Hi, we want to build a hotel delivery robot. It takes meals, drinks and amenities from the kitchen or reception to the room doors, rides the lifts by itself and goes back to its dock to charge. Hotel groups will own and run them, and their own technicians will repair them, so whatever wears or fails has to come out on site with hand tools. Plan on 3,000 a year.

It carries 20 kg in closed compartments: up to four orders, or two bags of 300 x 250 x 250 mm high at 10 kg each. A guest can only get at their own order. The compartments open by themselves within 3 seconds and never press on a hand with more than 75 N. People will lean on an open one with 200 N. Half a litre of spilt soup stays inside, and the compartments get disinfected between runs without harm to anyone. It drives at 0.8 m/s, on ramps of 7 degrees, over lift gaps of 30 mm and sills of 12 mm. It fits through 700 mm doorways and can turn round within that width. Keep it under 1.2 m high and 55 kg empty. It must notice people, feet and low objects. A stop button or a power failure halts it within half a metre, and it stays put. Staff must still be able to get the food out of a dead robot and push it away.

One charge lasts 9 hours; budget 55 W on average. Our dock gives 2 A at 48 V through two sprung contacts, 46 mm apart, which press up against the robot 26 mm above the floor. A full charge may take 8 hours. It works in up to 45 °C and is stored at 0 to 60 °C. The housing round the battery and power electronics must not feed a fire. We have sheet metal, welding, machining and assembly in house, and regular suppliers for castings, forgings, plastics, rubber, extrusions, springs, glass, coatings, wiring and circuit boards.

## Design

## What corridors, ramps and lifts ask

I aim at 48 kg empty, so 68 kg laden, or 667 N.

- **Ramp:** 667 x sin 7° = 81 N, plus 2% rolling drag of 13 N, makes 94 N. On two 165 mm wheels that is 94 / 2 x 0.0825 = 3.9 N m each.
- **Speed:** 0.8 m/s is 93 rpm at the wheel.
- **Energy:** 55 W x 9 h = 495 Wh.
- **Lean:** 200 N on the front edge of an open bay, which overhangs the frame.

## Layout

Two bays stand above each other over a low base with the battery and drives. Each bay splits into two by a removable divider, and each half has its own door leaf.

| Choice | Taken | Alternative, and why it loses |
|---|---|---|
| Drive axle | In the middle, with four casters | At the rear casters, 175 mm back, the front would sweep a circle of about 0.9 m |
| Wheel mounting | Sprung arms | With front casters on a 12 mm sill, a fixed axle rises about 7 mm and leaves the floor |
| Motor | In the wheel hub | An inline gearmotor would have only 64 mm between battery tray and arm |
| Doors | Leaves that lift out and move round the corner | Hinged at its rear edge, a leaf sweeps about 270 mm past the side, so an open pair needs a metre of corridor |
| Main scanner | In a slot about 230 mm up | On the head it would scan above feet and luggage |

The slot leaves the lidar 270 degrees. Everything above it therefore stands on posts and uprights behind the slot's back wall.

## Keeping the tyres on the floor

Each steel arm pivots 100 mm ahead of the axle and 45 mm up. A 3.1 N/mm spring, pressed in by 42 mm, gives 130 N; with the wheel's own weight each tyre bears about 170 N. The casters keep 471 - 340 = 131 N of the empty robot. A stronger spring would lift them sooner in braking.

Travel is 15 mm each way. At the foot of a 7° ramp the wheel needs about 175 x tan 3.5° = 11 mm.

The low pivot matters because braking unloads the tyre by 45/100 of the braking force. At a friction of 0.5, both tyres together still brake with 2 x 0.5 x 170 / 1.225 = 139 N.

The hub motor is rated at 6 N m and 15 N m peak, against the 3.9 N m needed. The wheel's middle stands 35 mm outside the arm, so the axle bends under 170 x 35 = 6 N m, about 15 MPa in its flatted and bored C45 section. Two 6003 bearings straddle the load.

## Doors that need little corridor

An upright shaft with two 83 mm arms carries each leaf, and a guide link closes the four-bar chain. In 105 degrees of shaft travel the arm's pin moves from 165 to 283 mm off the middle, while the leaf turns only about 47 degrees.

A worm gearmotor gives 1.5 N m. Squeezing the seal takes about 0.15 N m. At 60 degrees a second a stroke lasts 1.75 s. A tolerance ring slips at 2.5 N m, before a pushed leaf harms the worm. A sprung bolt locks each guide link.

## Bays and the overhanging floors

Each liner is 390 wide and 300 high at its mouth and 233 deep, with a tongue 143 mm further forward. A 24 mm rim makes a tray of the floor: about 20.7 mm of mean depth over 0.137 m² holds 2.8 litres. The ramp sets its height. Nose-down on 7°, with the floor's own 1°, soup reaches only 24 / tan 8° = 171 mm back from the rim: 171 x 24 / 2 x 320 mm of width, less the round corners, is 0.6 litre. A 10 mm rim would hold 0.1 litre. The lower door arms swing 8 mm above it.

Under the upper tongue, two webs join the waist's two decks into a box 36 mm high. Under the lower tongue the lidar slot leaves no room for that, so its deck is 2.5 mm thick and two short beams run forward to the slot.

A 2 W UV-C lamp in each bay is fed through the door contacts of both its leaves. Hollow seals close the gap between them down to just above the rims; the lowest 30 mm or so of it stays open.

## Materials and processes at 3,000 a year

| Pieces | Material | Process, and what it asks |
|---|---|---|
| Chassis plate | 5 mm S235 | Laser-cut, tapped; thick enough for its threads |
| Decks, beams, trays, brackets | Steel or aluminium sheet, mostly 2 mm | Laser-cut, bent; inside radius of one thickness |
| Uprights | Aluminium 6063 | Sawn section, drilled in a jig |
| Arms, clevises, axle clamps | S235 plate | Laser-cut; fits reamed or milled |
| Axle; rim | C45; S235 | Turned |
| Hub covers | Aluminium A380 | Die-cast; bearing seats turned |
| Tyres | Natural rubber | Cured on the rim |
| Base cover, skirt, side and back shells | ABS V0 | Moulded; 3 mm walls, draft, thin roots behind show faces |
| Doors, head, liners | ABS | Moulded |
| Camera pod, lenses, light band | Polycarbonate | Moulded |
| Door shafts and arms | S235 | Turned and laser-cut, welded in a jig |
| Door couplings | Sintered steel | Pressed, one thread tapped |
| Screen gasket, pads | Foam | Die-cut |

Bought parts include motors, casters, battery, lidar, cameras, display, computers, locks and touch strips.

## Power, stopping and cables

The battery holds 48 V x 12 Ah = 576 Wh. Its 13 cells run from about 39 V to 54.6 V, so a charger that steps the dock's 48 V up or down takes about 40 x 30 mm of the power board. The stop button drops the supply to wheels and doors, and relays short the motor phases. The computers stay on. There is no spring brake: it would add parts in each hub and need a mechanical release to push a dead robot. The ramp overrules that.

The head's power climbs one rear upright and its data the other, in the lidar's blind sector. Wheel leads leave through the hollow axle and loop through the spring tower. Service loops let the lower back panel and head cowl come off by 120 mm while plugged in.

## Assembly and repair

Chassis, arms, wheels and casters come first, then trays and boards, base shells, uprights, lower bay and doors, upper bay, head, and finally side and back shells.

With the robot raised, the battery tray comes off downward after two plugs, reached behind the lower back panel, and four screws. A door motor comes out behind the pull-off waist band after its plug and three screws, and a lower one also needs its shaft's set screw loosened. A hub wheel drops from its arm after two clamp screws, but its leads must first be unplugged inside the base.

## Check against the brief

- **Payload and bags:** met, 10 kg a level; with the divider out, a bag's 250 mm goes into about 300 mm of depth behind the shut door gear, and its 300 mm into 390 mm of width.
- **Four separate orders:** four places, met. Keeping a guest from the neighbour's half is missed: a divider only rests in its grooves and could be pulled out. A catch that only staff can open must hold it there. Fingers also get round its front edge: up to about 20 mm is free ahead of it, and 25 mm under it, where it slides out over the rim. Both gaps must be closed. It has no grip hole, since one of 70 x 22 mm would let fingers through too; staff pull it by its front edge.
- **Opening time:** met, 1.85 s with 0.1 s for the bolt.
- **Force on a hand:** to be tested; I estimate 67 N at the leaf's rear edge when fully open. At 90 degrees the lower one nears the robot's side by only about 23 mm per radian, so the slip ring allows 2.5 / 0.023 = 109 N, over the 75 N: the motor's current must be limited there.
- **200 N lean:** to be tested; I expect 2 to 3 mm of sag.
- **Spill:** met at a steady speed, 2.8 litres on a level floor and 0.6 litre nose-down on a 7° ramp. Slowing on the ramp is missed: at 0.5 m/s² the soup leans about 3° more, reaches only 24 / tan 11° = 123 mm back, and the rim holds about 0.4 litre. It must rise to about 28 mm, for which the door arms leave room but the lower doors' seals and their ribs must start a little higher, and then be tested.
- **Disinfection:** dose and light leakage to be tested, first at the open gap under the door seals: over the rim, the lamp shines straight into about the top 10 mm of it. A flap on one leaf must close it.
- **Speed and ramp:** met, 4.3 of 6 N m even at the allowed 55 kg empty, and 105 of the 219 N that the tyres give at a friction of 0.5.
- **30 mm gap:** met when crossed squarely; a 63 mm caster sinks 4 mm, and the front pair climbs out with 0.54 x 164 = 89 N. The controller must keep the robot from turning there: a caster swivelled along the gap is only 24 mm wide and would drop in.
- **12 mm sill:** to be tested. From rest the front casters need about 1.27 x 164 = 208 N, and the tyres give about 219 N at a friction of 0.5. With the load forward the margin goes, and at 52 kg empty they need 1.27 x 183 = 232 N, so the controller must take sills with a run, or the casters must grow.
- **Doorway and turning:** met, 459 mm wide, with a turning circle of about 0.6 m.
- **Lifts and dock:** to be tested; the head has a radio for the lifts and the skirt infrared eyes for the dock. The buyer must say how the hotels' lifts are called.
- **Height:** met, 1,081 mm.
- **Mass:** 48 kg is the aim; the pieces may come to about 52 kg before cables, brakes and the boards' components, so to be weighed. Whatever exceeds 55 kg must come out of the steel decks.
- **Seeing people and low objects:** lidar, depth cameras, ultrasonic and infrared sensors, and touch strips; to be tested.
- **Stopping:** about 0.2 m on the level, to be tested. On a 7° ramp both halting and staying put are missed: with its phases shorted the robot slows, but creeps on at an estimated 0.15 m/s. Each wheel needs a brake that a spring applies and power or a hand lever releases: at the allowed 55 kg plus 20 kg, holding takes 736 x sin 7° = 90 N, or 90 / 2 x 0.0825 = 3.7 N m each, and halting more, to be worked out. The tyres' grip there must be tested: halting within half a metre takes 90 + 75 x 0.8² / (2 x 0.5) = 138 N, less 15 N of drag, and they give 139 N at a friction of 0.5. It may also nod in an emergency stop, to be worked out from its centre of mass.
- **Dead robot:** pushing it away is met, by a switch that frees the wheels; once the brakes are in, staff must also be able to release them from outside, by a lever that stays where it is put and keeps the robot from driving until it is back. Getting the food out is to be tested: two knobs behind the lower back panel draw the bolts, and staff pull each leaf open by a knob glued on its face. Against the slip ring that takes about 2.5 / 0.112 = 22 N, for which a smooth leaf gives no hold; a grip hole would let ultraviolet light out.
- **Run time:** met if the mean is 55 W, 576 / 55 = 10.5 h; it falls under 9 h once the battery has lost 14% and must be changed. The mean is to be measured: computers, display, lidar, cameras and light band alone take up to 37 W. The power that holds the brakes off must fit within the 55 W.
- **Charging:** to be tested. 13 lithium-ion cells are full at 13 x 4.2 = 54.6 V, which the dock's 48 V can't reach by itself, so the power board's charger steps it up. In 8 h, 576 / 8 = 72 W of the dock's 2 x 48 = 96 W leaves 24 W: about 5 W for the charger's losses and 19 W for the docked robot. Its computers, display and lidar take up to 15 + 6 + 6 + 3 = 30 W, so most of them must sleep at the dock.
- **Dock contacts:** met, pads at 46 mm centres, 26 mm up.
- **Temperature:** to be tested, also in storage at 0 to 60 °C. At full volume the head draws about 2.1 A, which its resettable fuse must still hold at 45 °C.
- **Fire:** V0 shells enclose the base and back, but their lenses and windows, the battery's foam pads and the liner ahead of the converters have no V0 grade yet and need one; to be tested.
- **Repair on site:** met for battery, wheels and door motors, with hand tools, and for casters, by four screws each from below. The way to locks, lamps, fans, boards and sensors must still be worked out.
- **Cost:** not costed.

## Not fit for a ramp yet

The model that follows still lacks the brakes, the higher rims, the flaps under the door seals, the V0 grades named under Fire, and dividers that are caught and leave no gap. The brakes hold up the release of the whole robot, the rest only that of the parts concerned.

design.py (build123d, millimetres) builds the pieces and their assembly, and ends with product, the parts list, where each made piece names the folder of its shop programs. Its other words: bodies: what moves as one, the first standing still; joins: how the copies of a body hold; joints: a tree, each at 0 in the pose drawn; stops: copies that meet at the end of a range; loops: pins that close a linkage; rolls: how it runs on the floor; springs: their two ends; cables: drawn only; order: each copy with the way it comes from, and how far; show: about six seconds of the product at work; along: threaded on before the wire is fixed; carries: the load of its use; yearly: how many are made in a year; spec: the ratings, loads, sizes and flows of such a product; drives: what moves each axis; tools: tool points with their payload; tolerances: datums, sizes and fits that matter, by piece. Part 1 of 5:

FILE: design.py
"""Hotel delivery robot: two closed bays behind four powered plug doors, on a sprung two-wheel drive.

The front is toward -y and the robot's left is +x. Shells, decks and uprights have the robot's own datum as
their origin: the floor under the middle of the drive axle.
"""

import math
from functools import cache

from build123d import *


SIDES = (1, -1)  # left, right
DRAFT = 1
RIB_DRAFT = 0.6
SHUT_OFF = 3.5  # the lean of an edge along which the mould's halves meet

# ---- Outer form
WALL = 3
SEAM = 0.6
DOOR_GAP = 2
SCREEN_SLOPE = 25
SCREEN = Plane(Pos(0, -40, 1029) * Rot(SCREEN_SLOPE, 0, 0))
# Rings of the body: front y and z, rear y and z, half width, fullness.
BODY_ROWS = [
    (-266, 50, 266, 50, 223, 3.8),
    (-269, 150, 269, 150, 226, 3.8),
    (-270, 250, 269, 250, 229, 3.8),
    (-259, 410, 267, 410, 229.5, 3.8),
    (-244, 580, 261, 580, 229.5, 3.8),
    (-229, 720, 254, 730, 229.5, 3.8),
    (-220, 810, 245, 880, 227, 3.8),
    (-213, 848, 190, 975, 223, 3.7),
]
# Rings of the crown, parallel to the screen: height, front, rear, half width, fullness at the front and at the rear.
CROWN_ROWS = [
    (-70, -215, 181, 218, 3.5, 3.1),
    (-42, -189, 177, 212, 3.4, 3.1),
    (-20, -166, 162, 203, 3.4, 3.2),
    (-5, -141, 139, 192, 3.5, 3.4),
    (0, -117, 117, 180, 3.6, 3.6),
]
# Rings of the recessed neck and of the shoulder under it.
NECK_ROWS = [(-250, 780, 226, 820, 209, 5.2), (-215, 905, 137, 1070, 205, 3.4)]
NECK_TAPER = 1.5
NECK_LEDGE_X, NECK_LEDGE_Y, NECK_LEDGE_T = 189, (-10, 135), 4.4
SHOULDER_ROWS = [(-270, 842, 256, 839, 240, 3.9), (-215, 888, 195, 883, 182, 3.9)]
SHOULDER_Z = 850
SHOULDER_BLEND = 20
SHOULDER_X = 222
SHOULDER_END = 238.4
RECESS_EDGE = [(30, 845), (2, 856), (-64, 946), (-40, 985)]
RECESS_CORNER = 28
CHEEK = Plane((222, 0, SHOULDER_Z), (0, 1, 0), (1, 0, 0.1))
CHEEK_WAY = Vector(-1, 0.9, 0.5)
COWL_EDGE = -50
COWL_FRONT_Z = 951
# The LED strip shines outward from a carrier behind the band; both are given in the screen's own frame
LED_STRIP_Z, LED_STRIP_T, LED_STRIP_END = (-63, -54), 1.5, 85
LED_ROWS = [(-185.5, -64, 161.5, -64, 197.5, 3.2), (-185.7, -48, 161.7, -48, 197.7, 3.2)]
LED_WALL, LED_LEAD_X = 2, -64
LIGHT_BAND_EDGE = [(-15, -54), (70, -72, 200), (300, -72)]
NECK_TOP = [(-300, -49), (0, -49), (80, -66), (400, -66)]  # under the light band
BACK_SEAM_X = 196
BACK_SEAM_Z = 579
LAP, LAP_T, LAP_PLAY = 6, 1.8, 0.3  # the upper back panel reaches under its three neighbours
DOOR_SEAM = [(-122, 40), (-108, 250), (-90, 590), (-78, 850), (-120, 925), (-120, 1000)]
SEAM_CORNER = 40
LOWER_DOOR_Z = (250, 576.5)
WAIST_BAND_Z = (578, 600)
UPPER_DOOR_Z = (601.5, 949)
CENTRE_GAP = 3
# A rib behind each meeting edge carries a seal, which keeps the ultraviolet light in
SEAL_X, SEAL_DEPTH, SEAL_SQUEEZE = 4.8, 9, 1.2
SEAL_WALL = 0.4  # a hollow bulb: 1.5 N squeezes it, which is 0.15 N m at the door's shaft
DOOR_RIB_Z = (634, 730, 820)
SEAL_Z = {"lower": (284, 561), "upper": (630, 916)}  # from just above the rims of the bays

# ---- Head
GLASS = (176, 113, 3.6)  # half width, half height, fullness
GLASS_T = 2
GASKET_T = 0.8
LEDGE_Z, LEDGE_T = -GLASS_T - GASKET_T, 2.6
DISPLAY = (229, 149, 14)  # 10.1 inch module with its touch sensor and the clear adhesive under the glass
DISPLAY_BACK = -GLASS_T - DISPLAY[2]
TOP_CAMERA_V = 146
TOP_CAMERA_D = 36
TOP_CAMERA_Z = 1081
POD_AT = Vector(0, -186, 950)
POD_PROFILE = [(0, 23), (11, 22), (23, 19.5), (38, 21.5), (57, 22.5), (75, 16.5), (83, 0)]
POD_TAIL = 44
POD_WALL = 2
POD_EAR_X = 96
POD_CHIN = [(56, -10), (44, -29, 5)]
CAMERA, CAMERA_BASELINE = (44, 17, 11), 30
POD_WINDOW_GAP = 0.7
CAMERA_AT = Vector(52, -187, 949)  # the middle of its back
CAMERA_PITCH, CAMERA_YAW = 45, 20  # down at the floor ahead, and outward
CAMERA_TAB = 12  # from the bend of its tab to the camera's middle
STOP_AT = Vector(0, 151, 1003)
STOP_POCKET_D = 46
STOP_HOLE_D = 22.4  # 22 mm panel hole to IEC 60947-5-1
SPEAKER_AT = Vector(101, 150, 958)
SPEAKER_EARS = 32
GRILLE_PITCH, GRILLE_HOLES = 6.2, (9, 11)

# ---- Base and back
SKIRT_Z = 30
SKIRT_ROWS = [(-264.5, 20, 264.5, 20, 222.5, 3.8), (-269.5, 110, 269.5, 110, 226.5, 3.8)]
SKIRT_LIP = 12
SKIRT_SIDE = [(140, 70), (168, 98)]  # y and z of the ramp up to a corner
SKIRT_FRONT = [(135, 84), (180, 98)]  # x and z of the same at the front
SKIRT_BLENDS = (25, 6, 60)  # at the foot and the top of a side ramp, and at the foot of a front one
SKIRT_PORT = ((-198, -170), (38, 54))  # y and z of the opening in each front corner
SKIRT_HOLE, SKIRT_HOLE_D = (170, 63), 6  # y and z, at each rear corner
LAMP_Z = 80
LAMP_END_Y = 180
LAMP_START_X = {"front": 142, "rear": 122}
TOUCH_STRIP_Z = (33, 54)
TOUCH_STRIP_T = 8  # it stands 5 ahead of the shells and switches within 2
TOUCH_STRIP_END, REAR_STRIP_X = 205, 135  # y of the front strip's ends, x of the rear one's
RUB_STRIP_TOP, RUB_STRIP_T, RUB_STRIP_END = 43, 4, -160  # along each side and round the rear corner
STRIP_BEVEL = 2.5
DOCK_EYE, DOCK_EYE_D = (75, 63), 8
SLOT_FRONT = -270
SLOT_FLOOR = 209
SLOT_FLOOR_X = 222.3  # behind the seam its edge runs straight, to leave the mould
SLOT_ROOF = 246
SLOT_SLOPES = (1.6, 0.7)
SLOT_BACK, SLOT_NOSE = [(40, -160), (229, 57)], 4.5
SCOOP_FLOOR = 181
SCOOP_BLEND = 8
LIP_BLEND = 4
SCOOP_WINDOW = Plane((72, -244, 196), (1, 1, 0), (1, -1, 1))
SCOOP_BACK = Plane((130, -220, 196), z_dir=(0, -1, 0.7))
SCOOP_FLANK = Plane((166, -253, 196), z_dir=(-1, -0.15, 0.7))
SONAR_X = (102, 128)
SONAR_Z = 151
SONAR_D = 16
LIDAR_AT = Vector(0, -212, 174)
LIDAR_W, LIDAR_GAP = 60, (1.5, 4)  # the gap beside its front corners, and ahead of it
VENT_X = 133
VENT_Z = {"lower": 508, "upper": 767}
BACK_SCREW_X = 182
BACK_SCREW_Z = (331, 558)
FLAP = (96, 98, 36)  # width, height, corner
FLAP_Z = 363
FLAP_FLOOR_Y = 244

# ---- Bosses, pegs and wells of the mouldings
BOSS_D, BOSS_BORE = 8.4, 3.5
ROOT_WALL = 0.6 * WALL  # the most that may stand on the back of a show face
WALL_BLEND, ROOT_BLEND = WALL / 2, 0.8  # inside corners: between two walls, and at the root of a rib or boss
PEG_D, FLAP_PEG_D, PIN_DRAFT = 9, 8.6, 0.5
DOGHOUSE, DOGHOUSE_WALL, DOGHOUSE_ROOF, DOGHOUSE_BOSS = 14, 1.6, 2.5, 8
WELL_D, WELL_WALL = 10.5, 2
SPRUE_D = 4.2
GROMMET_HOLE, GROMMET_BORE = 13, 8
CLEAR = {3: 3.4, 4: 4.5, 5: 5.5, 6: 6.6}
SHELL_HOLE = 5.2
CLINCH_HOLE = 5.4
STANDOFF_HOLE = 4.2
STUD_HOLE = 3
PANEL_THREAD = 12
PITCH = {3: 0.5, 4: 0.7, 5: 0.8, 6: 1}

# ---- Frame
SHEET = 2
CHASSIS_Z = 92
CHASSIS_T = 5
CHASSIS_TOP = CHASSIS_Z + CHASSIS_T
FRAME_X = 202
FRONT_UPRIGHT = (30, 18)
FRONT_UPRIGHT_Y = -30
REAR_UPRIGHT = 35
REAR_Y = 170
REAR_WEB_Y = 151
REAR_LEG_X = 185
UPRIGHT_TOP = 842
UPRIGHT_MITRE = 30  # leads the head in between the front uprights
DECK_PIN = (3, 6)  # ISO 8752
DECK_FLANGE = 30
DECK_WIDE_Y, DECK_REAR = -60, 163
FRONT_POST, REAR_POST = (88, -70), (108, 47)
BEAM, BEAM_LENGTH, BEAM_SCREW_X = (30, 18), 388, 185
BOTTOM_DECK_T = 2.5
SHORT_BEAM_ENDS, SHORT_BEAM_TURN = (-98, 118), 49  # from its post, and from the x axis
NOSE_WEB_X, NOSE_WEB_Y, NOSE_SCREW_Y = (70, 88), (-212, -47), (-58, -123, -135)
POST_D, POST_THREAD = 16, 17
TRAY_FOOT, TRAY_LENGTH, TRAY_SCREW_X = 84, 236, 76
MOTOR_LEAD_X, MOTOR_LEAD_W = 100, 28
LEAD_WAY_D = 12
RISER_X, RISER_Y = (195.5, 200), 175
BATTERY = (120, 245, 100)
BATTERY_AT = Vector(0, 77.5, 35)
BATTERY_PAD, BATTERY_PAD_FREE = 8, 12
TRAY_PAD, TRAY_PAD_FREE, TRAY_END = 4, 6, (100, 32)
BACK_TRAY_Z = (346, 544)
# The top deck's front is bent up as a bulkhead, which shuts the head off from the upper bay: half its outline.
BULKHEAD = [(193, 919), (180, 946, 60), (162, 966, 30), (140, 973, 60)]
BULKHEAD_SEAL = (14, 4)  # half of its width stands proud, and the cowl presses it down
HEAD_ARCH = (120, 56)  # width and height, in each leg of the head bracket
CARRIER_DEPTH, CARRIER_BLEND = 65, 1.2
# Each charge pad lies in a pocket. Its nut clamps lug, spacer and pad, and the carrier's floor is free between them.
CHARGE_PAD, PAD_POCKET, PAD_FLOOR = (36, 20, 3), 1, 1.9
PAD_SPACER = (5, 3.2, 2)  # outside, bore, length
LUG_T, LUG_BARREL, PAD_WASHER_T = 0.8, Vector(-8, 0, 8), 0.5

# ---- Bays and door gear, given for the upper level; the lower one stands ahead of it and below
FLOOR_DECK_Z = 599
BAY_CLEAR = 310
CEILING_Z = FLOOR_DECK_Z + BAY_CLEAR
LEVELS = {"lower": Vector(0, -34, -346), "upper": Vector(0, 0, 0)}
BAY_W, BAY_H = 390, 300
LINER_WALL = 2.5
LINER_LIFT = 3.5
LINER_MOUTH = -83
LINER_BACK = 150
LINER_SILL = -226
SILL_HALF, SILL_CORNER = 172, 75
SILL_RIM = 24  # the floor holds 0.6 litre behind it, nose-down on 7 degrees
LINER_CORNERS = (18, 60, 13)  # floor, roof, back
LINER_FLANGE_X = 218
LINER_BOSS = 12
ACCESS_D = 12
RUNNER_X = (-120, -40, 40, 120)  # runners carry the tongue, and a row of rubber feet the floor behind it
LINER_FOOT, LINER_FOOT_Y = (16, 6), 40
DIVIDER_T = 3
CUP_HOLDER_H = 45
FAN_AT = (133, 205)
DOOR_SHAFT = Vector(202, -96)
ARM_PIN = Vector(165, -170)
GUIDE_PIN = Vector(60, -170)
GUIDE_PIVOT = Vector(145, -104)
DOOR_SWING = 105
DOOR_SHAFT_D = 14
DOOR_ARM_T, LINK_T, LINK_W, CARRIER_T = 6, 4, 15, 4
ARM_Z = (636, 776)  # the lower arm clears the sill's rim
GUIDE_Z = CEILING_Z - 1 - LINK_T
DOOR_STOP, DOOR_STOP_LEVERS = (10, 5), (55, 30)
CARRIER_Y, CARRIER_ARM_Y, CARRIER_ARM_W = -186, -210, 36
CARRIER_SCREWS = [(155, CARRIER_Y, 664), (155, CARRIER_Y, 755), (60, CARRIER_Y, 870), (35, CARRIER_ARM_Y, 680)]
LOCK, LOCK_SCREW_Y = (18, 40, 24), (16, 27)
BOLT_D, BOLT_STROKE = 6, 6
RELEASE_X, RELEASE_Y, RELEASE_D, RELEASE_DEPTH = 157, 187, 10, 26
BOLT_LEVER, MAGNET_LEVER = 36, 26  # along the guide link
MAGNET = (4, 3)
LEAF_KNOB, LEAF_KNOB_AT = (20, 13), (30, 800)  # diameter and height; x and z
DOOR_MOTOR_TURN = 12
GEARBOX = (46, 32, 21.5)
GEARBOX_HOLES = [(x, y) for x in (9, -24) for y in (9, -9)]
PIN_D, PIN_THREAD, BUSH_D = 6, 4, 8
JOURNAL, END_PLAY = 6.5, 0.7
SHAFT_GROOVE, SHAFT_GROOVE_AT = (5, 0.8), 4.4  # for DIN 6799 size 5
MOTOR_SHAFT, MOTOR_FLATS = (8, 7), 6
MOTOR_CAN, MOTOR_CAN_D = 43, 24.4
COUPLING, COUPLING_BORE = (16, 20), (12, 13)
COUPLING_GAP, COUPLING_PLAY = 0.5, 0.04
SLIP_RING = (10.5, 8)  # bore and width of the tolerance ring, which slips before a pushed leaf harms the worm gear

# ---- Running gear
TYRE_D = 165
TRACK = 370
RIM_D, RIM_BORE, RIM_W, RIM_THREAD = 140, 122, 36, 8
RIM_CHAMFER = 0.6
HUB_COVER_T = 4
HUB_SCREW_R = 65
WHEEL_GAP = 7  # from each hub cover to the chassis and to the skirt
AXLE_D, AXLE_SEAT_D, AXLE_BORE, AXLE_FLATS = 17, 22, 8, 14
AXLE_ENDS, AXLE_BORE_END = (-58, 22), 4
AXLE_COLLAR_D, AXLE_COLLAR_Z = 26, (-7.5, -6)  # the stator seats on it, which sets the encoder's gap
LEAD_HOLE_D = 6
BEARING = (17, 35, 10)  # 6003-2RS
BEARING_SEAT_D = 34.98  # the middle of 35 N7
BOND_PLAY = 0.03  # for retaining compound
BEARING_Z = 8
BEARING_FLOAT = 0.6  # the outer bearing stands off its shoulder, and is bonded where the covers put it
SEAL_D = 25
STATOR_D, STATOR_W, STATOR_WEB, STATOR_HUB_D = 111, 24, 4, 34
# The encoder's board is centred on the stator's hub, and its ring on a pilot that is turned with the bearing's seat.
RING_PILOT = (42, 3)
ENCODER_SCREW_R, ENCODER_LEAD_R = 29.5, 27
KEY = (6, 6, 12)  # DIN 6885 A
ARM_X, ARM_T, ARM_THREAD = 140, 20, 14
JAW_W, JAW_CORNER = 17.03, 1.5
PIVOT_Y, PIVOT_Z = -100, 45  # low, so that braking and backing take little load off the tyre
PIVOT_D, PIVOT_HEAD, PIVOT_TAIL = 10, (14, 2.5), 4
CLIP_GROOVE = (8, 1.1)  # for DIN 6799 size 8
ARM_SWING = 8.5
ARM_TOP = 104
STOP_Y = -60
BUFFER = (16, 5)
CLAMP_T = 12
CLAMP_SCREW_Y = 18
CLEVIS_GAP, CLEVIS_LEG, CLEVIS_CROWN, CLEVIS_THREAD = ARM_T + 3, 12, 8, 9
CLEVIS_PIN, CLEVIS_PIN_X = (4, 12), (0, -40)
# 3.1 N/mm and 130 N as fitted: each tyre bears 170 N, and the casters keep a third of the empty robot's weight,
# enough to stay down on 7 degrees.
SPRING_D, SPRING_WIRE, SPRING_COILS = 30, 2.8, 10
SPRING_FITTED, SPRING_FREE = 85, 127
SEAT_T = 3
TOWER_TOP = ARM_TOP + SPRING_FITTED + 2 * SEAT_T
TOWER_WEB_X, TOWER_T, TOWER_W = ARM_X - 21, 5, 64
CASTER_AT = (130, 175)
CASTER_D, CASTER_W, CASTER_TRAIL = 63, 24, 24
CASTER_PLATE, CASTER_HOLES, CASTER_PLATE_T = 60, 46, 3

# ---- Depths of bought units behind their faces
BUTTON_DEPTH, SWITCH_DEPTH, FREEWHEEL_DEPTH, INLET_DEPTH = 42, 28, 46, 18
SENSOR_DEPTH, EYE_DEPTH, SPEAKER_DEPTH = 12, 10, 22

# ---- Circuit boards: size, then hole spacing
PCB_T, PCB_CORNER, PCB_HOLE = 1.6, 3, 3.2
BOARDS = {
    "Power board": ((110, 130), (100, 120)),
    "Motion board": ((110, 90), (100, 80)),
    "Wheel driver board": ((70, 154), (60, 144)),
    "Door board": ((120, 116), (110, 106)),
    "Lamp board": ((56, 16), (48, 0)),
}
# The middle of each upright, keyed socket.
PLUGS = {
    "Power board": {
        "battery": (-22, 52),
        "main switch": (22, 52),
        "dock": (-44, 32),
        "charge socket": (-44, 16),
        "stop button": (-12, 24),
        "logic converter": (44, 14),
        "wheel 1": (40, -25),
        "wheel 2": (-40, -25),
        "door converter": (28, -52),
        "control": (-44, 0),
        "frame": (-36, -52),
        "brake 1": (14, 38),
        "brake 2": (14, 30),
    },
    "Motion board": {
        **{f"sonar {k + 1}": (x, -38) for k, x in enumerate((22, 35, -22, -35))},
        **{f"infrared {k + 1}": (s * 9, -38) for k, s in enumerate(SIDES)},
        **{f"lamp {k + 1}": (SIDES[k % 2] * 47, (-26, 26)[k // 2]) for k in range(4)},
        **{f"eye {k + 1}": (SIDES[k % 2] * 47, (-16, 16)[k // 2]) for k in range(4)},
        "strip 1": (0, -28),
        "strip 2": (4, 37),
        "lidar": (-14, -28),
        "computer": (-29, -28),
        "bus in": (28, -28),
        "bus out": (47, 0),
        "supply": (34, 37),
        "head": (18, 37),
        "band": (-8, 38),
        "control": (-22, 38),
        "battery": (-47, 0),
    },
    "Wheel driver board": {
        "phases": (0, -69),
        "freewheel": (17, -67),
        "brake": (28, -62),
        "sensors": (0, 69),
        "supply": (0, 20),
        "bus in": (27, 60),
        "bus out": (27, 51),
    },
    "Door board": {
        **{f"motor {k + 1}": (x, -38) for k, x in enumerate((13, -13, 37, -37))},
        **{f"lock {k + 1}": (x, -50) for k, x in enumerate((13, -13, 33, -33))},
        **{name: (52, y) for name, y in (("fan 2", -8), ("lamp 2", 3), ("lamp 1", 14), ("fan 1", 25))},
        "supply": (38, 48),
        "bus in": (-30, 48),
    },
    "Lamp board": {"supply": (0, -3)},
}


# ======== Modelling helpers

LOW = (Align.CENTER, Align.CENTER, Align.MIN)
HIGH = (Align.CENTER, Align.CENTER, Align.MAX)
UP, DOWN, AFT, FORE = (0, 0, 1), (0, 0, -1), (0, 1, 0), (0, -1, 0)


def tan(degrees):
    return math.tan(math.radians(degrees))


def at(point, way=UP):
    """A place whose z axis points the given way; a screw's head lies on that side."""
    across = (0, 1, 0) if abs(Vector(way).normalized().X) > 0.9 else (1, 0, 0)
    return Plane(point, across, way).location


def grid(dx, dy):
    """The corners of a hole pattern, or its two ends if one spacing is 0."""
    return [Pos(x, y) for x in sorted({dx / 2, -dx / 2}) for y in sorted({dy / 2, -dy / 2})]


def both(points):
    """Half an outline, and its mirror image back to the start."""
    return [*points, *((-u, *rest) for u, *rest in reversed(points) if u)]


def block(x, y, z):
    return Solid.make_box(x[1] - x[0], y[1] - y[0], z[1] - z[0], Plane((x[0], y[0], z[0])))


def figure(points):
    """A polygon; a third number rounds that corner."""
    with BuildSketch() as sketch:
        add(Face(Wire.make_polygon([p[:2] for p in points])))
        for p in points:
            if len(p) > 2:
                fillet(sketch.vertices().sort_by_distance(p[:2])[0], p[2])
    return sketch.face()


def prism(plane, points, start=-300, end=300):
    return Solid.extrude(plane.offset(start) * figure(points), plane.z_dir * (end - start))


def holes(places, d, depth=8):
    """Holes in the part being built, from just over each place to depth under it."""
    with Locations(*[place * Pos(0, 0, 0.5) for place in places]):
        Cylinder(d / 2, depth + 0.5, align=HIGH, mode=Mode.SUBTRACT)


def turned(points):
    """A solid of revolution about z through (radius, z) points."""
    with BuildPart() as part:
        with BuildSketch(Plane.XZ):
            add(figure(points))
        revolve(axis=Axis.Z)
    return part.part


def tube(outside, bore, low, high):
    return turned([(bore / 2, low), (outside / 2, low), (outside / 2, high), (bore / 2, high)])


def drilled(d, depth, wide=0, wide_depth=0, sink=0):
    """The room of a blind hole under z = 0 with the drill's point; its first part may be tapped or reamed wider."""
    mouth = [(wide / 2 + sink, 0), (wide / 2, -sink)][not sink :] + [(wide / 2, -wide_depth)] if wide else []
    return turned([(0, 0), *mouth, (d / 2, -wide_depth), (d / 2, -depth), (0, -depth - d / 2 * tan(31))])


def tapped(places, d, depth):
    """Blind coarse threads in the part being built, drilled three pitches deeper."""
    room = drilled(d - PITCH[d], depth + 3 * PITCH[d], d, depth)
    add([room.moved(place) for place in places], mode=Mode.SUBTRACT)


def folded(plane, points, t, width):
    """A bent strip, centred on the plane. The metal lies left of the points; inside radii are one thickness."""
    line = [Vector(p) for p in points]
    ways = [(b - a).normalized() for a, b in zip(line, line[1:])]
    near, far = [], []
    for p, a, b in zip(line, [ways[0], *ways], [*ways, ways[-1]]):
        q = p + Vector(UP).cross(a + b) * (t / (1 + a.dot(b)))
        turn = a.cross(b).Z
        radii = ((), ()) if abs(turn) < 1e-6 else ((2 * t,), (t,)) if turn > 0 else ((t,), (2 * t,))
        near.append((p.X, p.Y, *radii[0]))
        far.append((q.X, q.Y, *radii[1]))
    return prism(plane, near + far[::-1], -width / 2, width / 2)


def flange(corner, out, up, width, height, t=SHEET):
    """A square flange with its bend; corner is the middle of its outside corner line."""
    plane = Plane(corner, out, Vector(out).cross(Vector(up)))
    return folded(plane, [(-2 * t - 3, 0), (0, 0), (0, height)], t, width)


def post(tip, d, length, draft=RIB_DRAFT):
    """A drafted round post that grows from its tip, against the tip's z axis."""
    return tip * Pos(0, 0, -length) * Solid.make_cone(d / 2 + length * tan(draft), d / 2, length)


def meeting(solid, place):
    """The plane that touches the solid where a line from the place, against its z axis, first meets it."""
    ray = Axis(place.position, -place.z_axis.direction)
    hits = [hit for hit in solid.find_intersection_points(ray) if (hit[0] - ray.position).dot(ray.direction) > 0]
    point, normal = min(hits, key=lambda hit: (hit[0] - ray.position).length)
    return Plane(point, z_dir=normal)


def reach(solid, place):
    return (meeting(solid, place).origin - place.position).length


def cored(tips, bore, depth):
    """Drafted blind holes in the moulding being built."""
    add([post(tip * Pos(0, 0, 0.5), bore, depth + 0.5, -RIB_DRAFT) for tip in tips], mode=Mode.SUBTRACT)


def blended(features, radius=ROOT_BLEND, mode=Mode.ADD):
    """Features on the moulding being built, with a fillet where they meet it."""
    add(features, mode=mode)
    fillet(edges(Select.NEW), radius)


def bosses(tips, mid, d=BOSS_D, bore=BOSS_BORE):
    """Cored bosses on the shell being built, from each tip to mid, the middle of its wall."""
    blended([post(tip, d, reach(mid, tip) + d).split(meeting(mid, tip), Keep.BOTTOM) for tip in tips])
    for tip in tips:
        rim = [tip * Rot(0, 0, a) * Pos(bore / 2, 0) for a in range(0, 360, 90)]
        cored([tip], bore, min(reach(mid, p) for p in rim) - 1.2)


def pegs(grommets, d=PEG_D):
    for tip in sunk(grommets, -PEG_PAST):
        length = reach(skin(WALL), tip)
        bore = round(d - 2 * (ROOT_WALL - length * (tan(RIB_DRAFT) + tan(PIN_DRAFT))), 1)
        peg = post(tip, d, length + d) - post(tip, bore, length + d, -PIN_DRAFT)
        add(peg.split(meeting(skin(WALL / 2), tip), Keep.BOTTOM))


def doghouse_room(tip, beyond=1):
    """The hollow under a doghouse's roof, which a slide or lifter leaves against the tip's x axis."""
    half, length = DOGHOUSE / 2 - DOGHOUSE_WALL, DOGHOUSE - DOGHOUSE_WALL + beyond
    mouth = half + length * tan(DRAFT)
    with BuildPart() as room:
        with BuildSketch(tip * Pos(0, 0, -DOGHOUSE_BOSS - DOGHOUSE_ROOF) * Rot(0, DRAFT, 0)):
            Polygon((half, -half), (half, half), (half - length, mouth), (half - length, -mouth), align=None)
        extrude(amount=-reach(skin(), tip), taper=-RIB_DRAFT)
    return room.part


def doghouse(tip):
    with BuildPart() as house:
        with BuildSketch(tip * Pos(0, 0, -DOGHOUSE_BOSS)):
            Rectangle(DOGHOUSE, DOGHOUSE)
        extrude(amount=-reach(skin(), tip), taper=-RIB_DRAFT)
        split(bisect_by=meeting(skin(WALL / 2), tip), keep=Keep.BOTTOM)
        add(post(tip, BOSS_D, DOGHOUSE_BOSS))
        add(doghouse_room(tip), mode=Mode.SUBTRACT)
        cored([tip], BOSS_BORE, DOGHOUSE_BOSS + DOGHOUSE_ROOF + 1)
    return house.part


def well(seat, length, grow):
    """A screw well that opens along the seat's z axis, grown by part of its wall."""
    return post(seat * Pos(0, 0, -grow) * Rot(180, 0, 0), WELL_D + 2 * grow, length, DRAFT)


def perforation(place, rings, pitch):
    """Places of a hexagonal field of holes."""
    span = range(-rings, rings + 1)
    cells = [(i + j / 2, j * math.sqrt(3) / 2) for i in span for j in span if abs(i + j) <= rings]
    return [place * Pos(pitch * u, pitch * v) for u, v in cells]


# ======== The outer form

RING_STEPS = 20


def half_ring(row, taper=0):
    """Points of a superellipse from its front round the left to its rear, and one more at each end."""
    front, rear, half = Vector(0, *row[0:2]), Vector(0, *row[2:4]), row[4]
    points = []
    for k in range(-1, RING_STEPS + 2):
        s, c = math.sin(math.pi * k / RING_STEPS), math.cos(math.pi * k / RING_STEPS)
        n = row[5] if c > 0 else row[-1]
        q = (abs(s) ** n + abs(c) ** n) ** (-1 / n)
        p = (front + rear) / 2 + (front - rear) * (q * c / 2)
        points.append(p + Vector((half - p.Y * tan(taper)) * q * s, 0, 0))
    return points


def ring_wire(points, guide):
    ends = [(guide[2] - guide[0]) / 2, (guide[-1] - guide[-3]) / 2]
    other = [Vector(-p.X, p.Y, p.Z) for p in reversed(points)]
    steps = list(range(RING_STEPS + 1))
    halves = ((points, ends), (other, ends[::-1]))
    return Wire([Edge.make_spline(p, t, parameters=steps, scale=False) for p, t in halves])


def lofted(rows, inset, taper=0, flat_top=False):
    """The solid through the rings, with its surface moved inward by inset."""
    net, wires = [half_ring(row, taper) for row in rows], []
    for i, ring in enumerate(net):
        square = Vector(1, 0, 0).cross(ring[-2] - ring[1]).normalized()
        points = []
        for k in range(1, RING_STEPS + 2):
            along = (ring[k + 1] - ring[k]).normalized() + (ring[k] - ring[k - 1]).normalized()
            rises = [(net[j + 1][k] - net[j][k]).normalized() for j in (i - 1, i) if 0 <= j < len(net) - 1]
            normal = along.cross(sum(rises, Vector())).normalized()
            if flat_top and i == len(net) - 1:
                normal = square
            elif len(rises) == 1:
                normal = (normal - square * normal.dot(square)) / (1 - normal.dot(square) ** 2)
            points.append(ring[k] - normal * inset)
        wires.append(ring_wire(points, ring))
    return Solid.make_loft(wires)


@cache
def body_rings():
    """The body's and the crown's rings, faired into one even run."""
    rows = [(*row, row[-1]) for row in BODY_ROWS]
    for height, front, rear, *shape in CROWN_ROWS:
        f, r = (SCREEN.from_local_coords((0, v, height)) for v in (front, rear))
        rows.append((f.Y, f.Z, r.Y, r.Z, *shape))
    for _ in range(2):
        mids = [[(u + v) / 2 for u, v in zip(a, b)] for a, b in zip(rows, rows[1:])]
        kept = [[(u + 6 * v + w) / 8 for u, v, w in zip(*three)] for three in zip(rows, rows[1:], rows[2:])]
        rows = [rows[0], *(row for pair in zip(mids, [*kept, rows[-1]]) for row in pair)]
    return rows


@cache
def skin(inset=0):
    return lofted(body_rings(), inset, flat_top=True)


def panel(region):
    """The part of the body's wall that lies in a region."""
    return (skin() & region) - skin(WALL)


def plan(z, inset):
    """The body's outline at a height up to the waist, moved inward, as a chain of arcs."""
    rows = body_rings()
    a, b = next((a, b) for a, b in zip(rows, rows[1:]) if b[1] > z)
    ring = half_ring([u + (v - u) * (z - a[1]) / (b[1] - a[1]) for u, v in zip(a, b)])
    moved = [p + Vector(UP).cross(r - q).normalized() * inset for q, p, r in zip(ring, ring[1:], ring[2:])]
    points = both([(round(p.X, 1), round(p.Y, 1)) for p in moved])
    points.append(points[0])
    with BuildSketch() as outline:
        with BuildLine():
            for k in range(0, len(points) - 1, 2):
                ThreePointArc(*points[k : k + 3])
        make_face()
    return Pos(0, 0, z) * outline.face()


def slab(z0, z1, inset):
    return Solid.extrude(plan(z0, inset), (0, 0, z1 - z0))


def glass_slab(grow, low, high):
    """The screen glass's outline, grown, between two heights in the screen's own plane."""
    ring = half_ring((-GLASS[1] - grow, low, GLASS[1] + grow, low, GLASS[0] + grow, GLASS[2]))
    return Solid.extrude(Face(ring_wire(ring[1:-1], ring)), (0, 0, high - low))


def over_screen(height):
    return SCREEN * block((-400, 400), (-600, 600), (height, 400))


def ahead_of_seam(shift):
    """All that lies ahead of the doors' rear seam, moved back by shift."""
    line = [(y + shift, z) for y, z in DOOR_SEAM]
    line[3:5] = [(*p, SEAM_CORNER) for p in line[3:5]]
    return prism(Plane.YZ, [(-400, line[0][1]), *line, (-400, line[-1][1])])


def under_shells(lift=0):
    """All that lies under the stepped line where the white shells meet the skirt."""
    (y0, low), (y1, high) = SKIRT_SIDE
    (x0, front), (x1, _) = SKIRT_FRONT
    foot, top, nose = SKIRT_BLENDS
    side = prism(Plane.YZ, both([(y0, low, foot), (y1, high, top), (400, high), (400, -50)]))
    dip = prism(Plane.XZ, both([(x0, front, nose), (2 * x1 - x0, 2 * high - front)]), y1, 450)
    return Pos(0, 0, lift) * (side - dip)


def recess_side(shift=0):
    """The side outline of the recess round the neck."""
    a, b, c, d = [(y + shift, z) for y, z in RECESS_EDGE]
    return [a, (*b, RECESS_CORNER), (*c, RECESS_CORNER), d]


@cache
def neck_column(inset=0):
    return lofted(NECK_ROWS, inset, NECK_TAPER)


def neck_form(inset=0):
    edge = [(y, z - SHOULDER_Z, *r) for y, z, *r in recess_side()]
    face = CHEEK * figure([(70, -25), *edge, (-30, 170), (-130, 170), (-130, -25)])
    start = Pos(Vector(-1.45 * inset, 0, 0) - CHEEK_WAY * 14)
    cheek = Solid.extrude(start * face, CHEEK_WAY * 45)
    pocket = post(at(STOP_AT - Vector(0, inset, 0), FORE), STOP_POCKET_D + 2 * inset, 60, 3)
    pocket = pocket.fillet(WALL_BLEND + inset, pocket.faces().sort_by(Axis.Y)[0].edges())
    with BuildPart() as form:
        add(neck_column(inset))
        add(lofted(SHOULDER_ROWS, inset))
        fillet(form.edges(Select.NEW).sort_by(Axis.Z)[-2:], SHOULDER_BLEND + inset)
        add([cheek, cheek.mirror(Plane.YZ)])
        brow_y, brow_z = RECESS_EDGE[2]
        creases = form.edges(Select.NEW).filter_by_position(Axis.Y, brow_y, 0)
        fillet(creases.filter_by_position(Axis.Z, SHOULDER_Z + SHOULDER_BLEND, brow_z), WALL_BLEND + inset)
        blended(pocket, WALL_BLEND, Mode.SUBTRACT)
    return form.part


def slot_wedge(grow=0):
    """The space between the floor and the roof of the lidar slot."""
    ends = (SLOT_FRONT - 100, 150)
    floor = [(y, SLOT_FLOOR - grow + (y - SLOT_FRONT) * tan(SLOT_SLOPES[0])) for y in ends]
    roof = [(y, SLOT_ROOF + grow - (y - SLOT_FRONT) * tan(SLOT_SLOPES[1])) for y in ends]
    return prism(Plane.YZ, floor + roof[::-1])


@cache
def lidar_slot(grow=0):
    """The slot with its two scoops. Its back wall leaves the lidar 270 degrees."""
    (x0, y0), (x1, y1) = SLOT_BACK
    rate, front = (y1 - y0) / (x1 - x0), SLOT_FRONT - 15
    x0 -= grow * (math.hypot(1, rate) - 1) / rate
    wall = both([(x0, y0 + grow, SLOT_NOSE - grow), (290, y0 + grow + (290 - x0) * rate), (290, front)])
    floor = Plane((0, SLOT_FRONT, SCOOP_FLOOR), z_dir=(0, -tan(3), 1))
    with BuildPart() as scoop:
        add(block((1, 230), (front, -180), (160, 225)))
        for face in (floor, SCOOP_WINDOW, SCOOP_BACK, SCOOP_FLANK):
            split(bisect_by=face.offset(-grow), keep=Keep.TOP)
        open_sides = [f for plane in (Plane.XY, Plane.XZ, Plane.YZ) for f in scoop.faces().filter_by(plane)]
        fillet([e for e in scoop.edges() if not any(e in f.edges() for f in open_sides)], SCOOP_BLEND + grow)
    with BuildPart() as slot:
        add(prism(Plane.XY, wall, 150, 300) & slot_wedge(grow))
        level = slot.edges().filter_by(Axis.Z, reverse=True)
        fillet(level.filter_by(lambda edge: edge.bounding_box().min.Y > SLOT_FRONT), WALL_BLEND + grow)
        add([scoop.part, scoop.part.mirror(Plane.YZ)])
        if grow:
            fillet(slot.edges(Select.NEW).filter_by_position(Axis.Y, front + 1, 0), grow)
    return slot.part


@cache
def skirt_form(inset=0):
    return lofted(SKIRT_ROWS, inset)


def lamp_zone(end, grow=0):
    """The notch in the skirt for the left lens at that end."""
    way = -1 if end == "front" else 1
    x, y, z = LAMP_START_X[end] - grow, LAMP_END_Y - grow, LAMP_Z
    side = prism(Plane.YZ, [(way * y, z), (way * 300, z), (way * 300, z + 30), (way * (y - 12), z + 30)])
    return side & prism(Plane.XZ, [(x, z), (280, z), (280, z + 30), (x - 12, z + 30)], -310, 310)


def flap_plug(grow, y0, y1=300, draft=0):
    """The charge flap's outline, grown, from y0 outward."""
    with BuildPart() as plug:
        with BuildSketch(Plane(at((0, y0, FLAP_Z), AFT))):
            RectangleRounded(FLAP[0] + 2 * grow, FLAP[1] + 2 * grow, FLAP[2] + grow)
        extrude(amount=y1 - y0, taper=-draft)
    return plug.part


def pod_form(inset=0, tail=POD_TAIL):
    end = POD_PROFILE[-1][0]
    half = [(x * (end - inset) / end, r - inset if r else 0) for x, r in POD_PROFILE]
    line = [(-x, r) for x, r in half[:0:-1]] + half

    def arch(y, way, wider=1, higher=1):
        points = [Vector(x * wider, y, way * r * higher) for x, r in line]
        ends = [Vector(0, 0, way * 24), Vector(0, 0, -way * 24)]
        return Edge.make_spline(points, ends, parameters=list(range(len(line))), scale=False)

    top = arch(0, 1)
    nose = Solid.revolve(Face(Wire([top, Edge.make_line(top @ 1, top @ 0)])), 180, Axis.X)
    growth = [1 + tail * tan(DRAFT) / size for size in (end, POD_PROFILE[2][1])]
    rims = [Wire([top, arch(0, -1)]), Wire([arch(tail, way, *growth) for way in SIDES])]
    return nose + Solid.make_loft(rims, ruled=True)


# ======== Where things sit. A screw's place is the face that its head bears on.

DOORS = [(level, side) for level in LEVELS for side in SIDES]
CORNERS = [(side, end) for end in (-1, 1) for side in SIDES]
SIDE_NAME = {1: "left", -1: "right"}
END_NAME = {-1: "front", 1: "rear"}
WEB_X = FRAME_X + SHEET
BOTTOM_DECK_Z = FLOOR_DECK_Z + LEVELS["lower"].Z
BOTTOM_BEAM_Z = BOTTOM_DECK_Z - BOTTOM_DECK_T
MOTOR_DECK_Z = CEILING_Z + LEVELS["lower"].Z
TOP_DECK_TOP = CEILING_Z + SHEET
BAY_FLOOR = FLOOR_DECK_Z + LINER_LIFT + LINER_WALL
LINER_TAB_Y = LINER_BACK + LINER_WALL + LINER_BOSS
BOARD_TRAY_Z = BATTERY_AT.Z + BATTERY[2] + BATTERY_PAD
CAMERA_FLANGE_Y = POD_AT.Y + POD_TAIL
BAND_TAB_Y = -222
SKIRT_Y = SKIRT_ROWS[0][2]
NECK_TAB_Y = 168
FLIP = Rot(180, 0, 0)


def sunk(places, depth):
    return [place * Pos(0, 0, -depth) for place in places]


def behind(places, depth):
    """Places of the nuts for screws that pass through depth of sheet."""
    return [place * FLIP for place in sunk(places, depth)]


def within(frames, places):
    return [frame * place for frame in frames for place in places]


def left_of(places):
    return [place for place in places if place.position.X > 0]


def of_level(places, level):
    """The half of a list over all doors that belongs to one level."""
    half = len(places) // 2
    return places[:half] if level == "lower" else places[half:]


def door_point(level, side, point, z):
    return Vector(side * point.X, point.Y, z) + LEVELS[level]


def link_place(level, side, start, end, z):
    a, b = (door_point(level, side, p, z) for p in (start, end))
    return Plane(a, b - a, UP).location


def door_motor_place(level, side):
    """On the motor's face, z along its output. All four lie in the waist; x points at the skin."""
    z, way = (CEILING_Z + SHEET, DOWN) if level == "lower" else (FLOOR_DECK_Z - SHEET, UP)
    return Plane(door_point(level, side, DOOR_SHAFT, z), (side, -tan(DOOR_MOTOR_TURN), 0), way).location


def door_motor_screws(level, side):
    """Three of the gearbox's four holes: the liner lies over the last."""
    places = [door_motor_place(level, side) * Pos(x, y, SHEET) for x, y in GEARBOX_HOLES]
    return sorted(places, key=lambda place: place.position.Y)[:-1]


def door_stop_points():
    """The two buffers that the guide link meets: with the door shut, and with it open."""
    pin = DOOR_SHAFT + (ARM_PIN - DOOR_SHAFT).rotate(Axis.Z, DOOR_SWING) - GUIDE_PIVOT
    shut, leaf = GUIDE_PIN - GUIDE_PIVOT, (GUIDE_PIN - ARM_PIN).length
    corner = math.acos((shut.length**2 + pin.length**2 - leaf**2) / (2 * shut.length * pin.length))
    ways = [shut.normalized(), pin.normalized().rotate(Axis.Z, -math.degrees(corner))]
    beside = (LINK_W + DOOR_STOP[0]) / 2
    return [
        GUIDE_PIVOT + way * r + way.cross(Vector(UP)) * s * beside for way, r, s in zip(ways, DOOR_STOP_LEVERS, SIDES)
    ]


# Running gear
WHEELS = [at((s * TRACK / 2, 0, TYRE_D / 2), (s, 0, 0)) for s in SIDES]
HUB_FACES = [Location(), FLIP]
HUB_SCREWS = [Rot(0, 0, a) * Pos(HUB_SCREW_R, 0, RIM_W / 2 + HUB_COVER_T) for a in range(0, 360, 60)]
RIM_HOLES = within(HUB_FACES, sunk(HUB_SCREWS, HUB_COVER_T))
AXLE_SHOULDER = ARM_X + ARM_T / 2 - TRACK / 2
KEY_SEAT = at((0, AXLE_SEAT_D / 2 - 3.5, 0.5), AFT)
LEAD_HOLE = at((0, -AXLE_SEAT_D / 2, 2), FORE)
ENCODER_LEAD = at((0, -ENCODER_LEAD_R, -STATOR_WEB), DOWN)  # from the board's back, through the stator's web
ENCODER_SCREWS = [FLIP * Pos(0, 0, STATOR_WEB + PCB_T) * p for p in grid(2 * ENCODER_SCREW_R, 0)]
ARM_EYES = [at((s * ARM_T / 2, PIVOT_Y, PIVOT_Z), (s, 0, 0)) for s in SIDES]
ARMS = [Pos(s * ARM_X, 0, 0) for s in SIDES]
JAW_ROOF, CLAMP_Z = (TYRE_D + AXLE_FLATS) / 2, (TYRE_D - AXLE_FLATS) / 2 - CLAMP_T
CLAMP_SCREWS = [at((0, s * CLAMP_SCREW_Y, CLAMP_Z), DOWN) for s in SIDES]
ARM_CLAMP_HOLES = sunk(CLAMP_SCREWS, CLAMP_T + 0.5)
BUFFERS = [at((0, STOP_Y, CHASSIS_Z), DOWN), Pos(0, STOP_Y, CHASSIS_TOP)]
SEATS = [Pos(0, 0, ARM_TOP), at((0, 0, TOWER_TOP), DOWN)]
CLEVISES = [Pos(s * ARM_X, PIVOT_Y, CHASSIS_Z) * Rot(0, 0, 90 - 90 * s) for s in SIDES]
CLEVIS_PINS = [Pos(x, 0, CHASSIS_T) for x in CLEVIS_PIN_X]
CLEVIS_EYE = at((CLEVIS_GAP / 2 + CLEVIS_LEG, 0, PIVOT_Z - CHASSIS_Z), (1, 0, 0))
CLEVIS_SCREWS = [Pos(0, 0, CHASSIS_T) * p for p in grid(CLEVIS_GAP + CLEVIS_LEG, 0)]
PIVOT_PINS = [at((s * (ARM_X + CLEVIS_GAP / 2 + CLEVIS_LEG), PIVOT_Y, PIVOT_Z), (s, 0, 0)) for s in SIDES]
PIVOT_GRIP = CLEVIS_GAP + 2 * CLEVIS_LEG + 0.8
TOWERS = [Location(), Rot(0, 0, 180)]
TOWER_EYE = Pos(ARM_X, 0, TOWER_TOP + TOWER_T)
TOWER_SCREWS = [Pos(101, 0, CHASSIS_TOP + TOWER_T) * p for p in grid(0, (TOWER_W + MOTOR_LEAD_W) / 2)]
CASTERS = [Pos(s * CASTER_AT[0], e * CASTER_AT[1], CHASSIS_Z) for s, e in CORNERS]
CASTER_AXLE = at((0, CASTER_TRAIL, CASTER_D / 2 - CHASSIS_Z), (1, 0, 0))
CASTER_SCREWS = [p * at((0, 0, -CASTER_PLATE_T), DOWN) for p in grid(CASTER_HOLES, CASTER_HOLES)]

# Base
TRAY_SCREWS = [Pos(s * TRAY_SCREW_X, y, CHASSIS_TOP + SHEET) for s in SIDES[::-1] for y in (50, 180, -28)]
BATTERY_SCREWS = [at((s * TRAY_SCREW_X, y, CHASSIS_Z - SHEET), DOWN) for s in SIDES for y in (-5, 160)]
TRAY_PADS = [
    Pos(BATTERY_AT) * Rot(0, 0, 90 * k) * at((0, across / 2 + TRAY_PAD, 17), FORE)
    for k, across in enumerate([BATTERY[1], BATTERY[0]] * 2)
]
LEAD_CLIPS = [at((s * (BATTERY[0] / 2 + 3 + SHEET), 75, 120), (s, 0, 0)) * Rot(0, 0, 90) for s in SIDES]
LIDAR_SCREWS = [Pos(LIDAR_AT) * p * at((0, 0, -SHEET), DOWN) for p in grid(40, 36)]
STAND_SCREWS = [Pos(0, LIDAR_AT.Y, CHASSIS_TOP + SHEET) * p for p in grid(100, 30)]
COMPUTER = Pos(0, -133, CHASSIS_TOP)
COMPUTER_SCREWS = [Pos(0, 0, SHEET) * p for p in grid(156, 60)]
CARRIER = Pos(0, 221, CHASSIS_Z)
DOCK_SCREWS = [p * at((0, 0, -2.5), DOWN) for p in grid(112, 0)]
DOCK_PADS = [Rot(0, 0, turn) * Pos(23, 0, PAD_POCKET - CARRIER_DEPTH - SHEET) for turn in (180, 0)]
PAD_LUGS = within([CARRIER], sunk(DOCK_PADS, -SHEET - PAD_SPACER[2]))
SKIRT_POINTS = [(35, -250), (200, -130), (203, 105), (35, 250)]
SKIRT_SCREWS = [at((s * x, y, CHASSIS_Z - WELL_WALL), DOWN) for x, y in SKIRT_POINTS for s in SIDES]
DOCK_EYES = [at((s * DOCK_EYE[0], e * (SKIRT_Y + 4), DOCK_EYE[1]), (0, e, 0)) for s, e in CORNERS]
STRIP_INLETS = [at((0, e * (SKIRT_Y + 1.3), sum(TOUCH_STRIP_Z) / 2), (0, e, 0)) for e in END_NAME]
SKIRT_HOLES = [at((s * 215.5, *SKIRT_HOLE), (s, 0, 0)) for s in SIDES]
EYE_LEADS = [Pos(s * 104, e * 243) for s, e in CORNERS]
STRIP_LEADS = [Pos(0, e * 247) for e in END_NAME]
# Three pairs of small angles stand on the chassis; each has its face at y = 0 and its foot toward +y.
COVER_ANGLES = [Pos(s * 80, -248, CHASSIS_TOP) for s in SIDES]
SKIN_ANGLES = [Pos(s * WEB_X, -108, CHASSIS_TOP) * Rot(0, 0, s * 90) for s in SIDES]
FOOT_ANGLES = [Pos(s * FRAME_X, REAR_WEB_Y, CHASSIS_TOP) * Rot(0, 0, s * 90) for s in SIDES]
ANGLE_FEET = [Pos(0, 17, SHEET) * p for p in grid(13, 0)]
ANGLE_EYE = at((0, SHEET, 25), AFT)
COVER_FOOT_SCREWS = within(COVER_ANGLES, behind(ANGLE_FEET, SHEET + CHASSIS_T))
FOOT_SCREWS = [at((0, -SHEET, 25), FORE) * p for p in grid(13, 0)]
POSTS = [Pos(s * x, y, CHASSIS_TOP) for x, y in (FRONT_POST, REAR_POST) for s in SIDES]
POST_H = BOTTOM_BEAM_Z - SHEET - CHASSIS_TOP
POST_SCREWS = [at((0, 0, -CHASSIS_T), DOWN), Pos(0, 0, BOTTOM_DECK_Z - CHASSIS_TOP)]
WINDOWS = [
    Plane((s * SCOOP_WINDOW.origin.X, *tuple(SCOOP_WINDOW.origin)[1:]), (1, s, 0), (s, -1, 1)).location for s in SIDES
]

# Frame
SHORT_BEAMS = [
    Pos(s * FRONT_POST[0], FRONT_POST[1], BOTTOM_BEAM_Z) * Rot(0, 0, 90 - s * (90 - SHORT_BEAM_TURN)) for s in SIDES
]
SHORT_BEAM_HOLES = [Pos(SHORT_BEAM_ENDS[0] + 14, 0), Pos(SHORT_BEAM_ENDS[1] - 14, 0)]
BEAMS = [Pos(0, REAR_POST[1], BOTTOM_BEAM_Z), Pos(0, FRONT_UPRIGHT_Y, FLOOR_DECK_Z - SHEET)]
BEAM_HOLES = grid(2 * BEAM_SCREW_X, 0)

BEAM_SCREWS = {
    "Bottom deck": sunk(within(SHORT_BEAMS, SHORT_BEAM_HOLES) + within(BEAMS[:1], BEAM_HOLES), -BOTTOM_DECK_T),
    "Middle deck": sunk(within(BEAMS[1:], BEAM_HOLES), -SHEET),
}
WAIST_H = FLOOR_DECK_Z - MOTOR_DECK_Z - 2 * SHEET
NOSE_WEBS = [Pos(0, 0, FLOOR_DECK_Z - SHEET - WAIST_H / 2) * Rot(0, turn, 0) for turn in (0, 180)]
NOSE_WEB_SCREWS = [
    at((NOSE_WEB_X[1] - 7, y, way * (WAIST_H / 2 + SHEET)), (0, 0, way)) for way in SIDES for y in NOSE_SCREW_Y
]
NOSE_SCREWS = sorted(within(NOSE_WEBS, NOSE_WEB_SCREWS), key=lambda place: round(place.position.Z))
DECK_SCREW_Z = {"Bottom deck": BOTTOM_DECK_Z + 18, "Motor deck": MOTOR_DECK_Z - 18, "Middle deck": FLOOR_DECK_Z + 18}
DECK_SCREWS = {
    deck: [
        at((s * WEB_X, y, z), (s, 0, 0)) * p
        for s in SIDES
        for y in (FRONT_UPRIGHT_Y, REAR_WEB_Y - 2)
        for p in grid(13, 0)
    ]
    for deck, z in DECK_SCREW_Z.items()
}
TOP_SCREW_Z = UPRIGHT_TOP - 20
DECK_SCREWS["Top deck"] = [
    *(at((s * WEB_X, FRONT_UPRIGHT_Y, TOP_SCREW_Z), (s, 0, 0)) * p for s in SIDES for p in grid(13, 0)),
    *(at((s * REAR_LEG_X, REAR_Y, TOP_SCREW_Z), AFT) for s in SIDES),
]
# A pin through each front upright sets every deck, and so both ends of each door shaft.
DECK_PIN_Z = (BOTTOM_DECK_Z + 10, MOTOR_DECK_Z - 10, FLOOR_DECK_Z + 10, TOP_SCREW_Z - 7)
DECK_PINS = [at((s * (WEB_X + 1), FRONT_UPRIGHT_Y, z), (s, 0, 0)) for z in DECK_PIN_Z for s in SIDES]
BACK_TRAY_SCREWS = [at((s * REAR_LEG_X, REAR_Y + SHEET, z), AFT) for s in SIDES for z in (362, 526)]
CABLE_CLIPS = [at((s * sum(RISER_X) / 2, REAR_Y, z), AFT) for s in SIDES for z in (270, 620, 730)]
CONVERTERS = [at((s * 100, REAR_Y + SHEET, 430), AFT) for s in SIDES]
CONVERTER_SCREWS = [p * at((0, 0, -SHEET), DOWN) for p in grid(0, 80)]

# Boards: the place is the board's underside, and each stands on clinched standoffs of the given length.
BOARD_PLACES = {
    "Power board": ([Pos(0, 128, BOARD_TRAY_Z + 8)], 8),
    "Motion board": ([Pos(0, 8, BOARD_TRAY_Z + 8)], 8),
    "Wheel driver board": ([Pos(s * 120, 140, CHASSIS_Z + 12) for s in SIDES], 12),
    "Door board": ([at((0, REAR_Y + 8, 481), AFT)], 8),
    "Lamp board": (
        [Pos(s * 168, e * 212, CHASSIS_TOP - 12) * Rot(0, 0, 90 + e * 90 - s * e * 47) * FLIP for s, e in CORNERS], 12
    ),
}
BOARD_HOLES = {name: within(places, grid(*BOARDS[name][1])) for name, (places, _) in BOARD_PLACES.items()}
STANDOFFS = {name: sunk(BOARD_HOLES[name], length) for name, (_, length) in BOARD_PLACES.items()}
LAMP_PLUGS = within(BOARD_PLACES["Lamp board"][0], [Pos(*PLUGS["Lamp board"]["supply"]) * FLIP])
LEAD_WAYS = [Pos(p.position.X, p.position.Y, CHASSIS_TOP) for p in EYE_LEADS + STRIP_LEADS + LAMP_PLUGS]
SCREEN_COMPUTER = Pos(0, -35, CEILING_Z + 8)
SCREEN_COMPUTER_HOLES = grid(112, 72)
RADIO = Pos(0, 85, CEILING_Z + 8)
RADIO_HOLES = grid(62, 0)
HEAD_BOARD_HOLES = within([SCREEN_COMPUTER], SCREEN_COMPUTER_HOLES) + within([RADIO], RADIO_HOLES)

# Bays
BAYS = [Pos(shift) for shift in LEVELS.values()]
LINER_BOSSES = [at((s * 60, LINER_TAB_Y, BAY_FLOOR + 30), AFT) for s in SIDES]
LINER_SCREWS = [bay * place for bay, t in zip(BAYS, (BOTTOM_DECK_T, SHEET)) for place in sunk(LINER_BOSSES, -t)]
FAN = at((FAN_AT[0], LINER_BACK + LINER_WALL, BAY_FLOOR + FAN_AT[1]), AFT)
FAN_SCREWS = [Pos(s * 16, s * 16) * at((0, 0, -LINER_WALL), DOWN) for s in SIDES]
UV_LAMP = at((0, LINER_BACK, BAY_FLOOR + 265), FORE)
UV_SCREWS = [p * at((0, 0, -LINER_WALL), DOWN) for p in grid(100, 0)]
LINER_SPRUE = at((0, LINER_TAB_Y, BAY_FLOOR + 90), AFT)  # its stub is cut level with the bosses
LINER_FLOOR = Pos(0, LINER_MOUTH, BAY_FLOOR) * Rot(DRAFT, 0, 0)

# Door gear
DOOR_MOTORS = [door_motor_place(*door) for door in DOORS]
# Facing its output shaft, a motor turns clockwise to open the lower left and upper right leaves
OPENS_CLOCKWISE = [side * motor.z_axis.direction.Z < 0 for motor, (_, side) in zip(DOOR_MOTORS, DOORS)]
MOTOR_CAN_AT = at((15 - GEARBOX[0], 0, -MOTOR_CAN_D / 2 - 0.2), (-1, 0, 0))
DOOR_MOTOR_SCREWS = [place for door in DOORS for place in door_motor_screws(*door)]
DOOR_OUTPUTS = [motor * Rot(0, 0, 180) for motor in DOOR_MOTORS]
# A coupling runs through its deck, which still guides it when the motor is out.
COUPLINGS = sunk(DOOR_OUTPUTS, -COUPLING_GAP)
SHAFT_BUSHES = [m * Pos(0, 0, SHEET + BAY_CLEAR - 1) for m in DOOR_MOTORS]
SHAFT_LENGTH = SHEET + BAY_CLEAR - 1 - END_PLAY - COUPLING[1] - COUPLING_GAP
SPIGOT, PILOT = COUPLING_BORE[1] - 0.5, 3
DOOR_SHAFTS = sunk(COUPLINGS, -COUPLING[1])
# A set screw keeps each lower shaft on its motor, and a clip each upper one in its bush.
SET_SCREW = at((COUPLING[0] / 2, 0, 4), (1, 0, 0))
SHAFT_CLIPS = sunk(of_level(DOOR_SHAFTS, "upper"), -SHAFT_LENGTH - SHAFT_GROOVE_AT - 0.05)
DOOR_ARMS = [link_place(*door, DOOR_SHAFT, ARM_PIN, z) for door in DOORS for z in ARM_Z]
GUIDE_LINKS = [link_place(*door, GUIDE_PIVOT, GUIDE_PIN, GUIDE_Z) for door in DOORS]
# A pivot's place is the face that its shoulder screw seats on.
ARM_PIVOTS = [at(door_point(*door, ARM_PIN, z + DOOR_ARM_T)) for door in DOORS for z in ARM_Z]
LEAF_PIVOTS = [at(door_point(*door, GUIDE_PIN, GUIDE_Z), DOWN) for door in DOORS]
DECK_PIVOTS = [at(door_point(*door, GUIDE_PIVOT, GUIDE_Z + LINK_T)) for door in DOORS]
DECK_BUSHES = behind(DECK_PIVOTS, -SHEET - 2)
BOLTS = [
    link * Pos(BOLT_LEVER, 0, TOP_DECK_TOP - GUIDE_Z) * Rot(0, 0, 90 - 90 * side)
    for link, (_, side) in zip(GUIDE_LINKS, DOORS)
]
LOCKS = [Pos(bolt.position) for bolt in BOLTS]
# Behind the lower back panel, a knob on each side draws that side's two bolts by cables; a twist keeps it out.
RELEASES = [at((s * RELEASE_X, RELEASE_Y, BACK_TRAY_Z[0] - 3 * SHEET), DOWN) for s in SIDES]
LOCK_SCREWS = [at((0, y, -SHEET), DOWN) for y in LOCK_SCREW_Y]
DOOR_STOPS = [at(door_point(*door, point, CEILING_Z), DOWN) for door in DOORS for point in door_stop_points()]
CARRIER_BUSHES = sunk(left_of(of_level(ARM_PIVOTS, "upper") + of_level(LEAF_PIVOTS, "upper")), -1 - CARRIER_T)
DOOR_SEALS = [Pos(s * (SEAL_X + SEAL_SQUEEZE) / 2, 0) for s in SIDES]
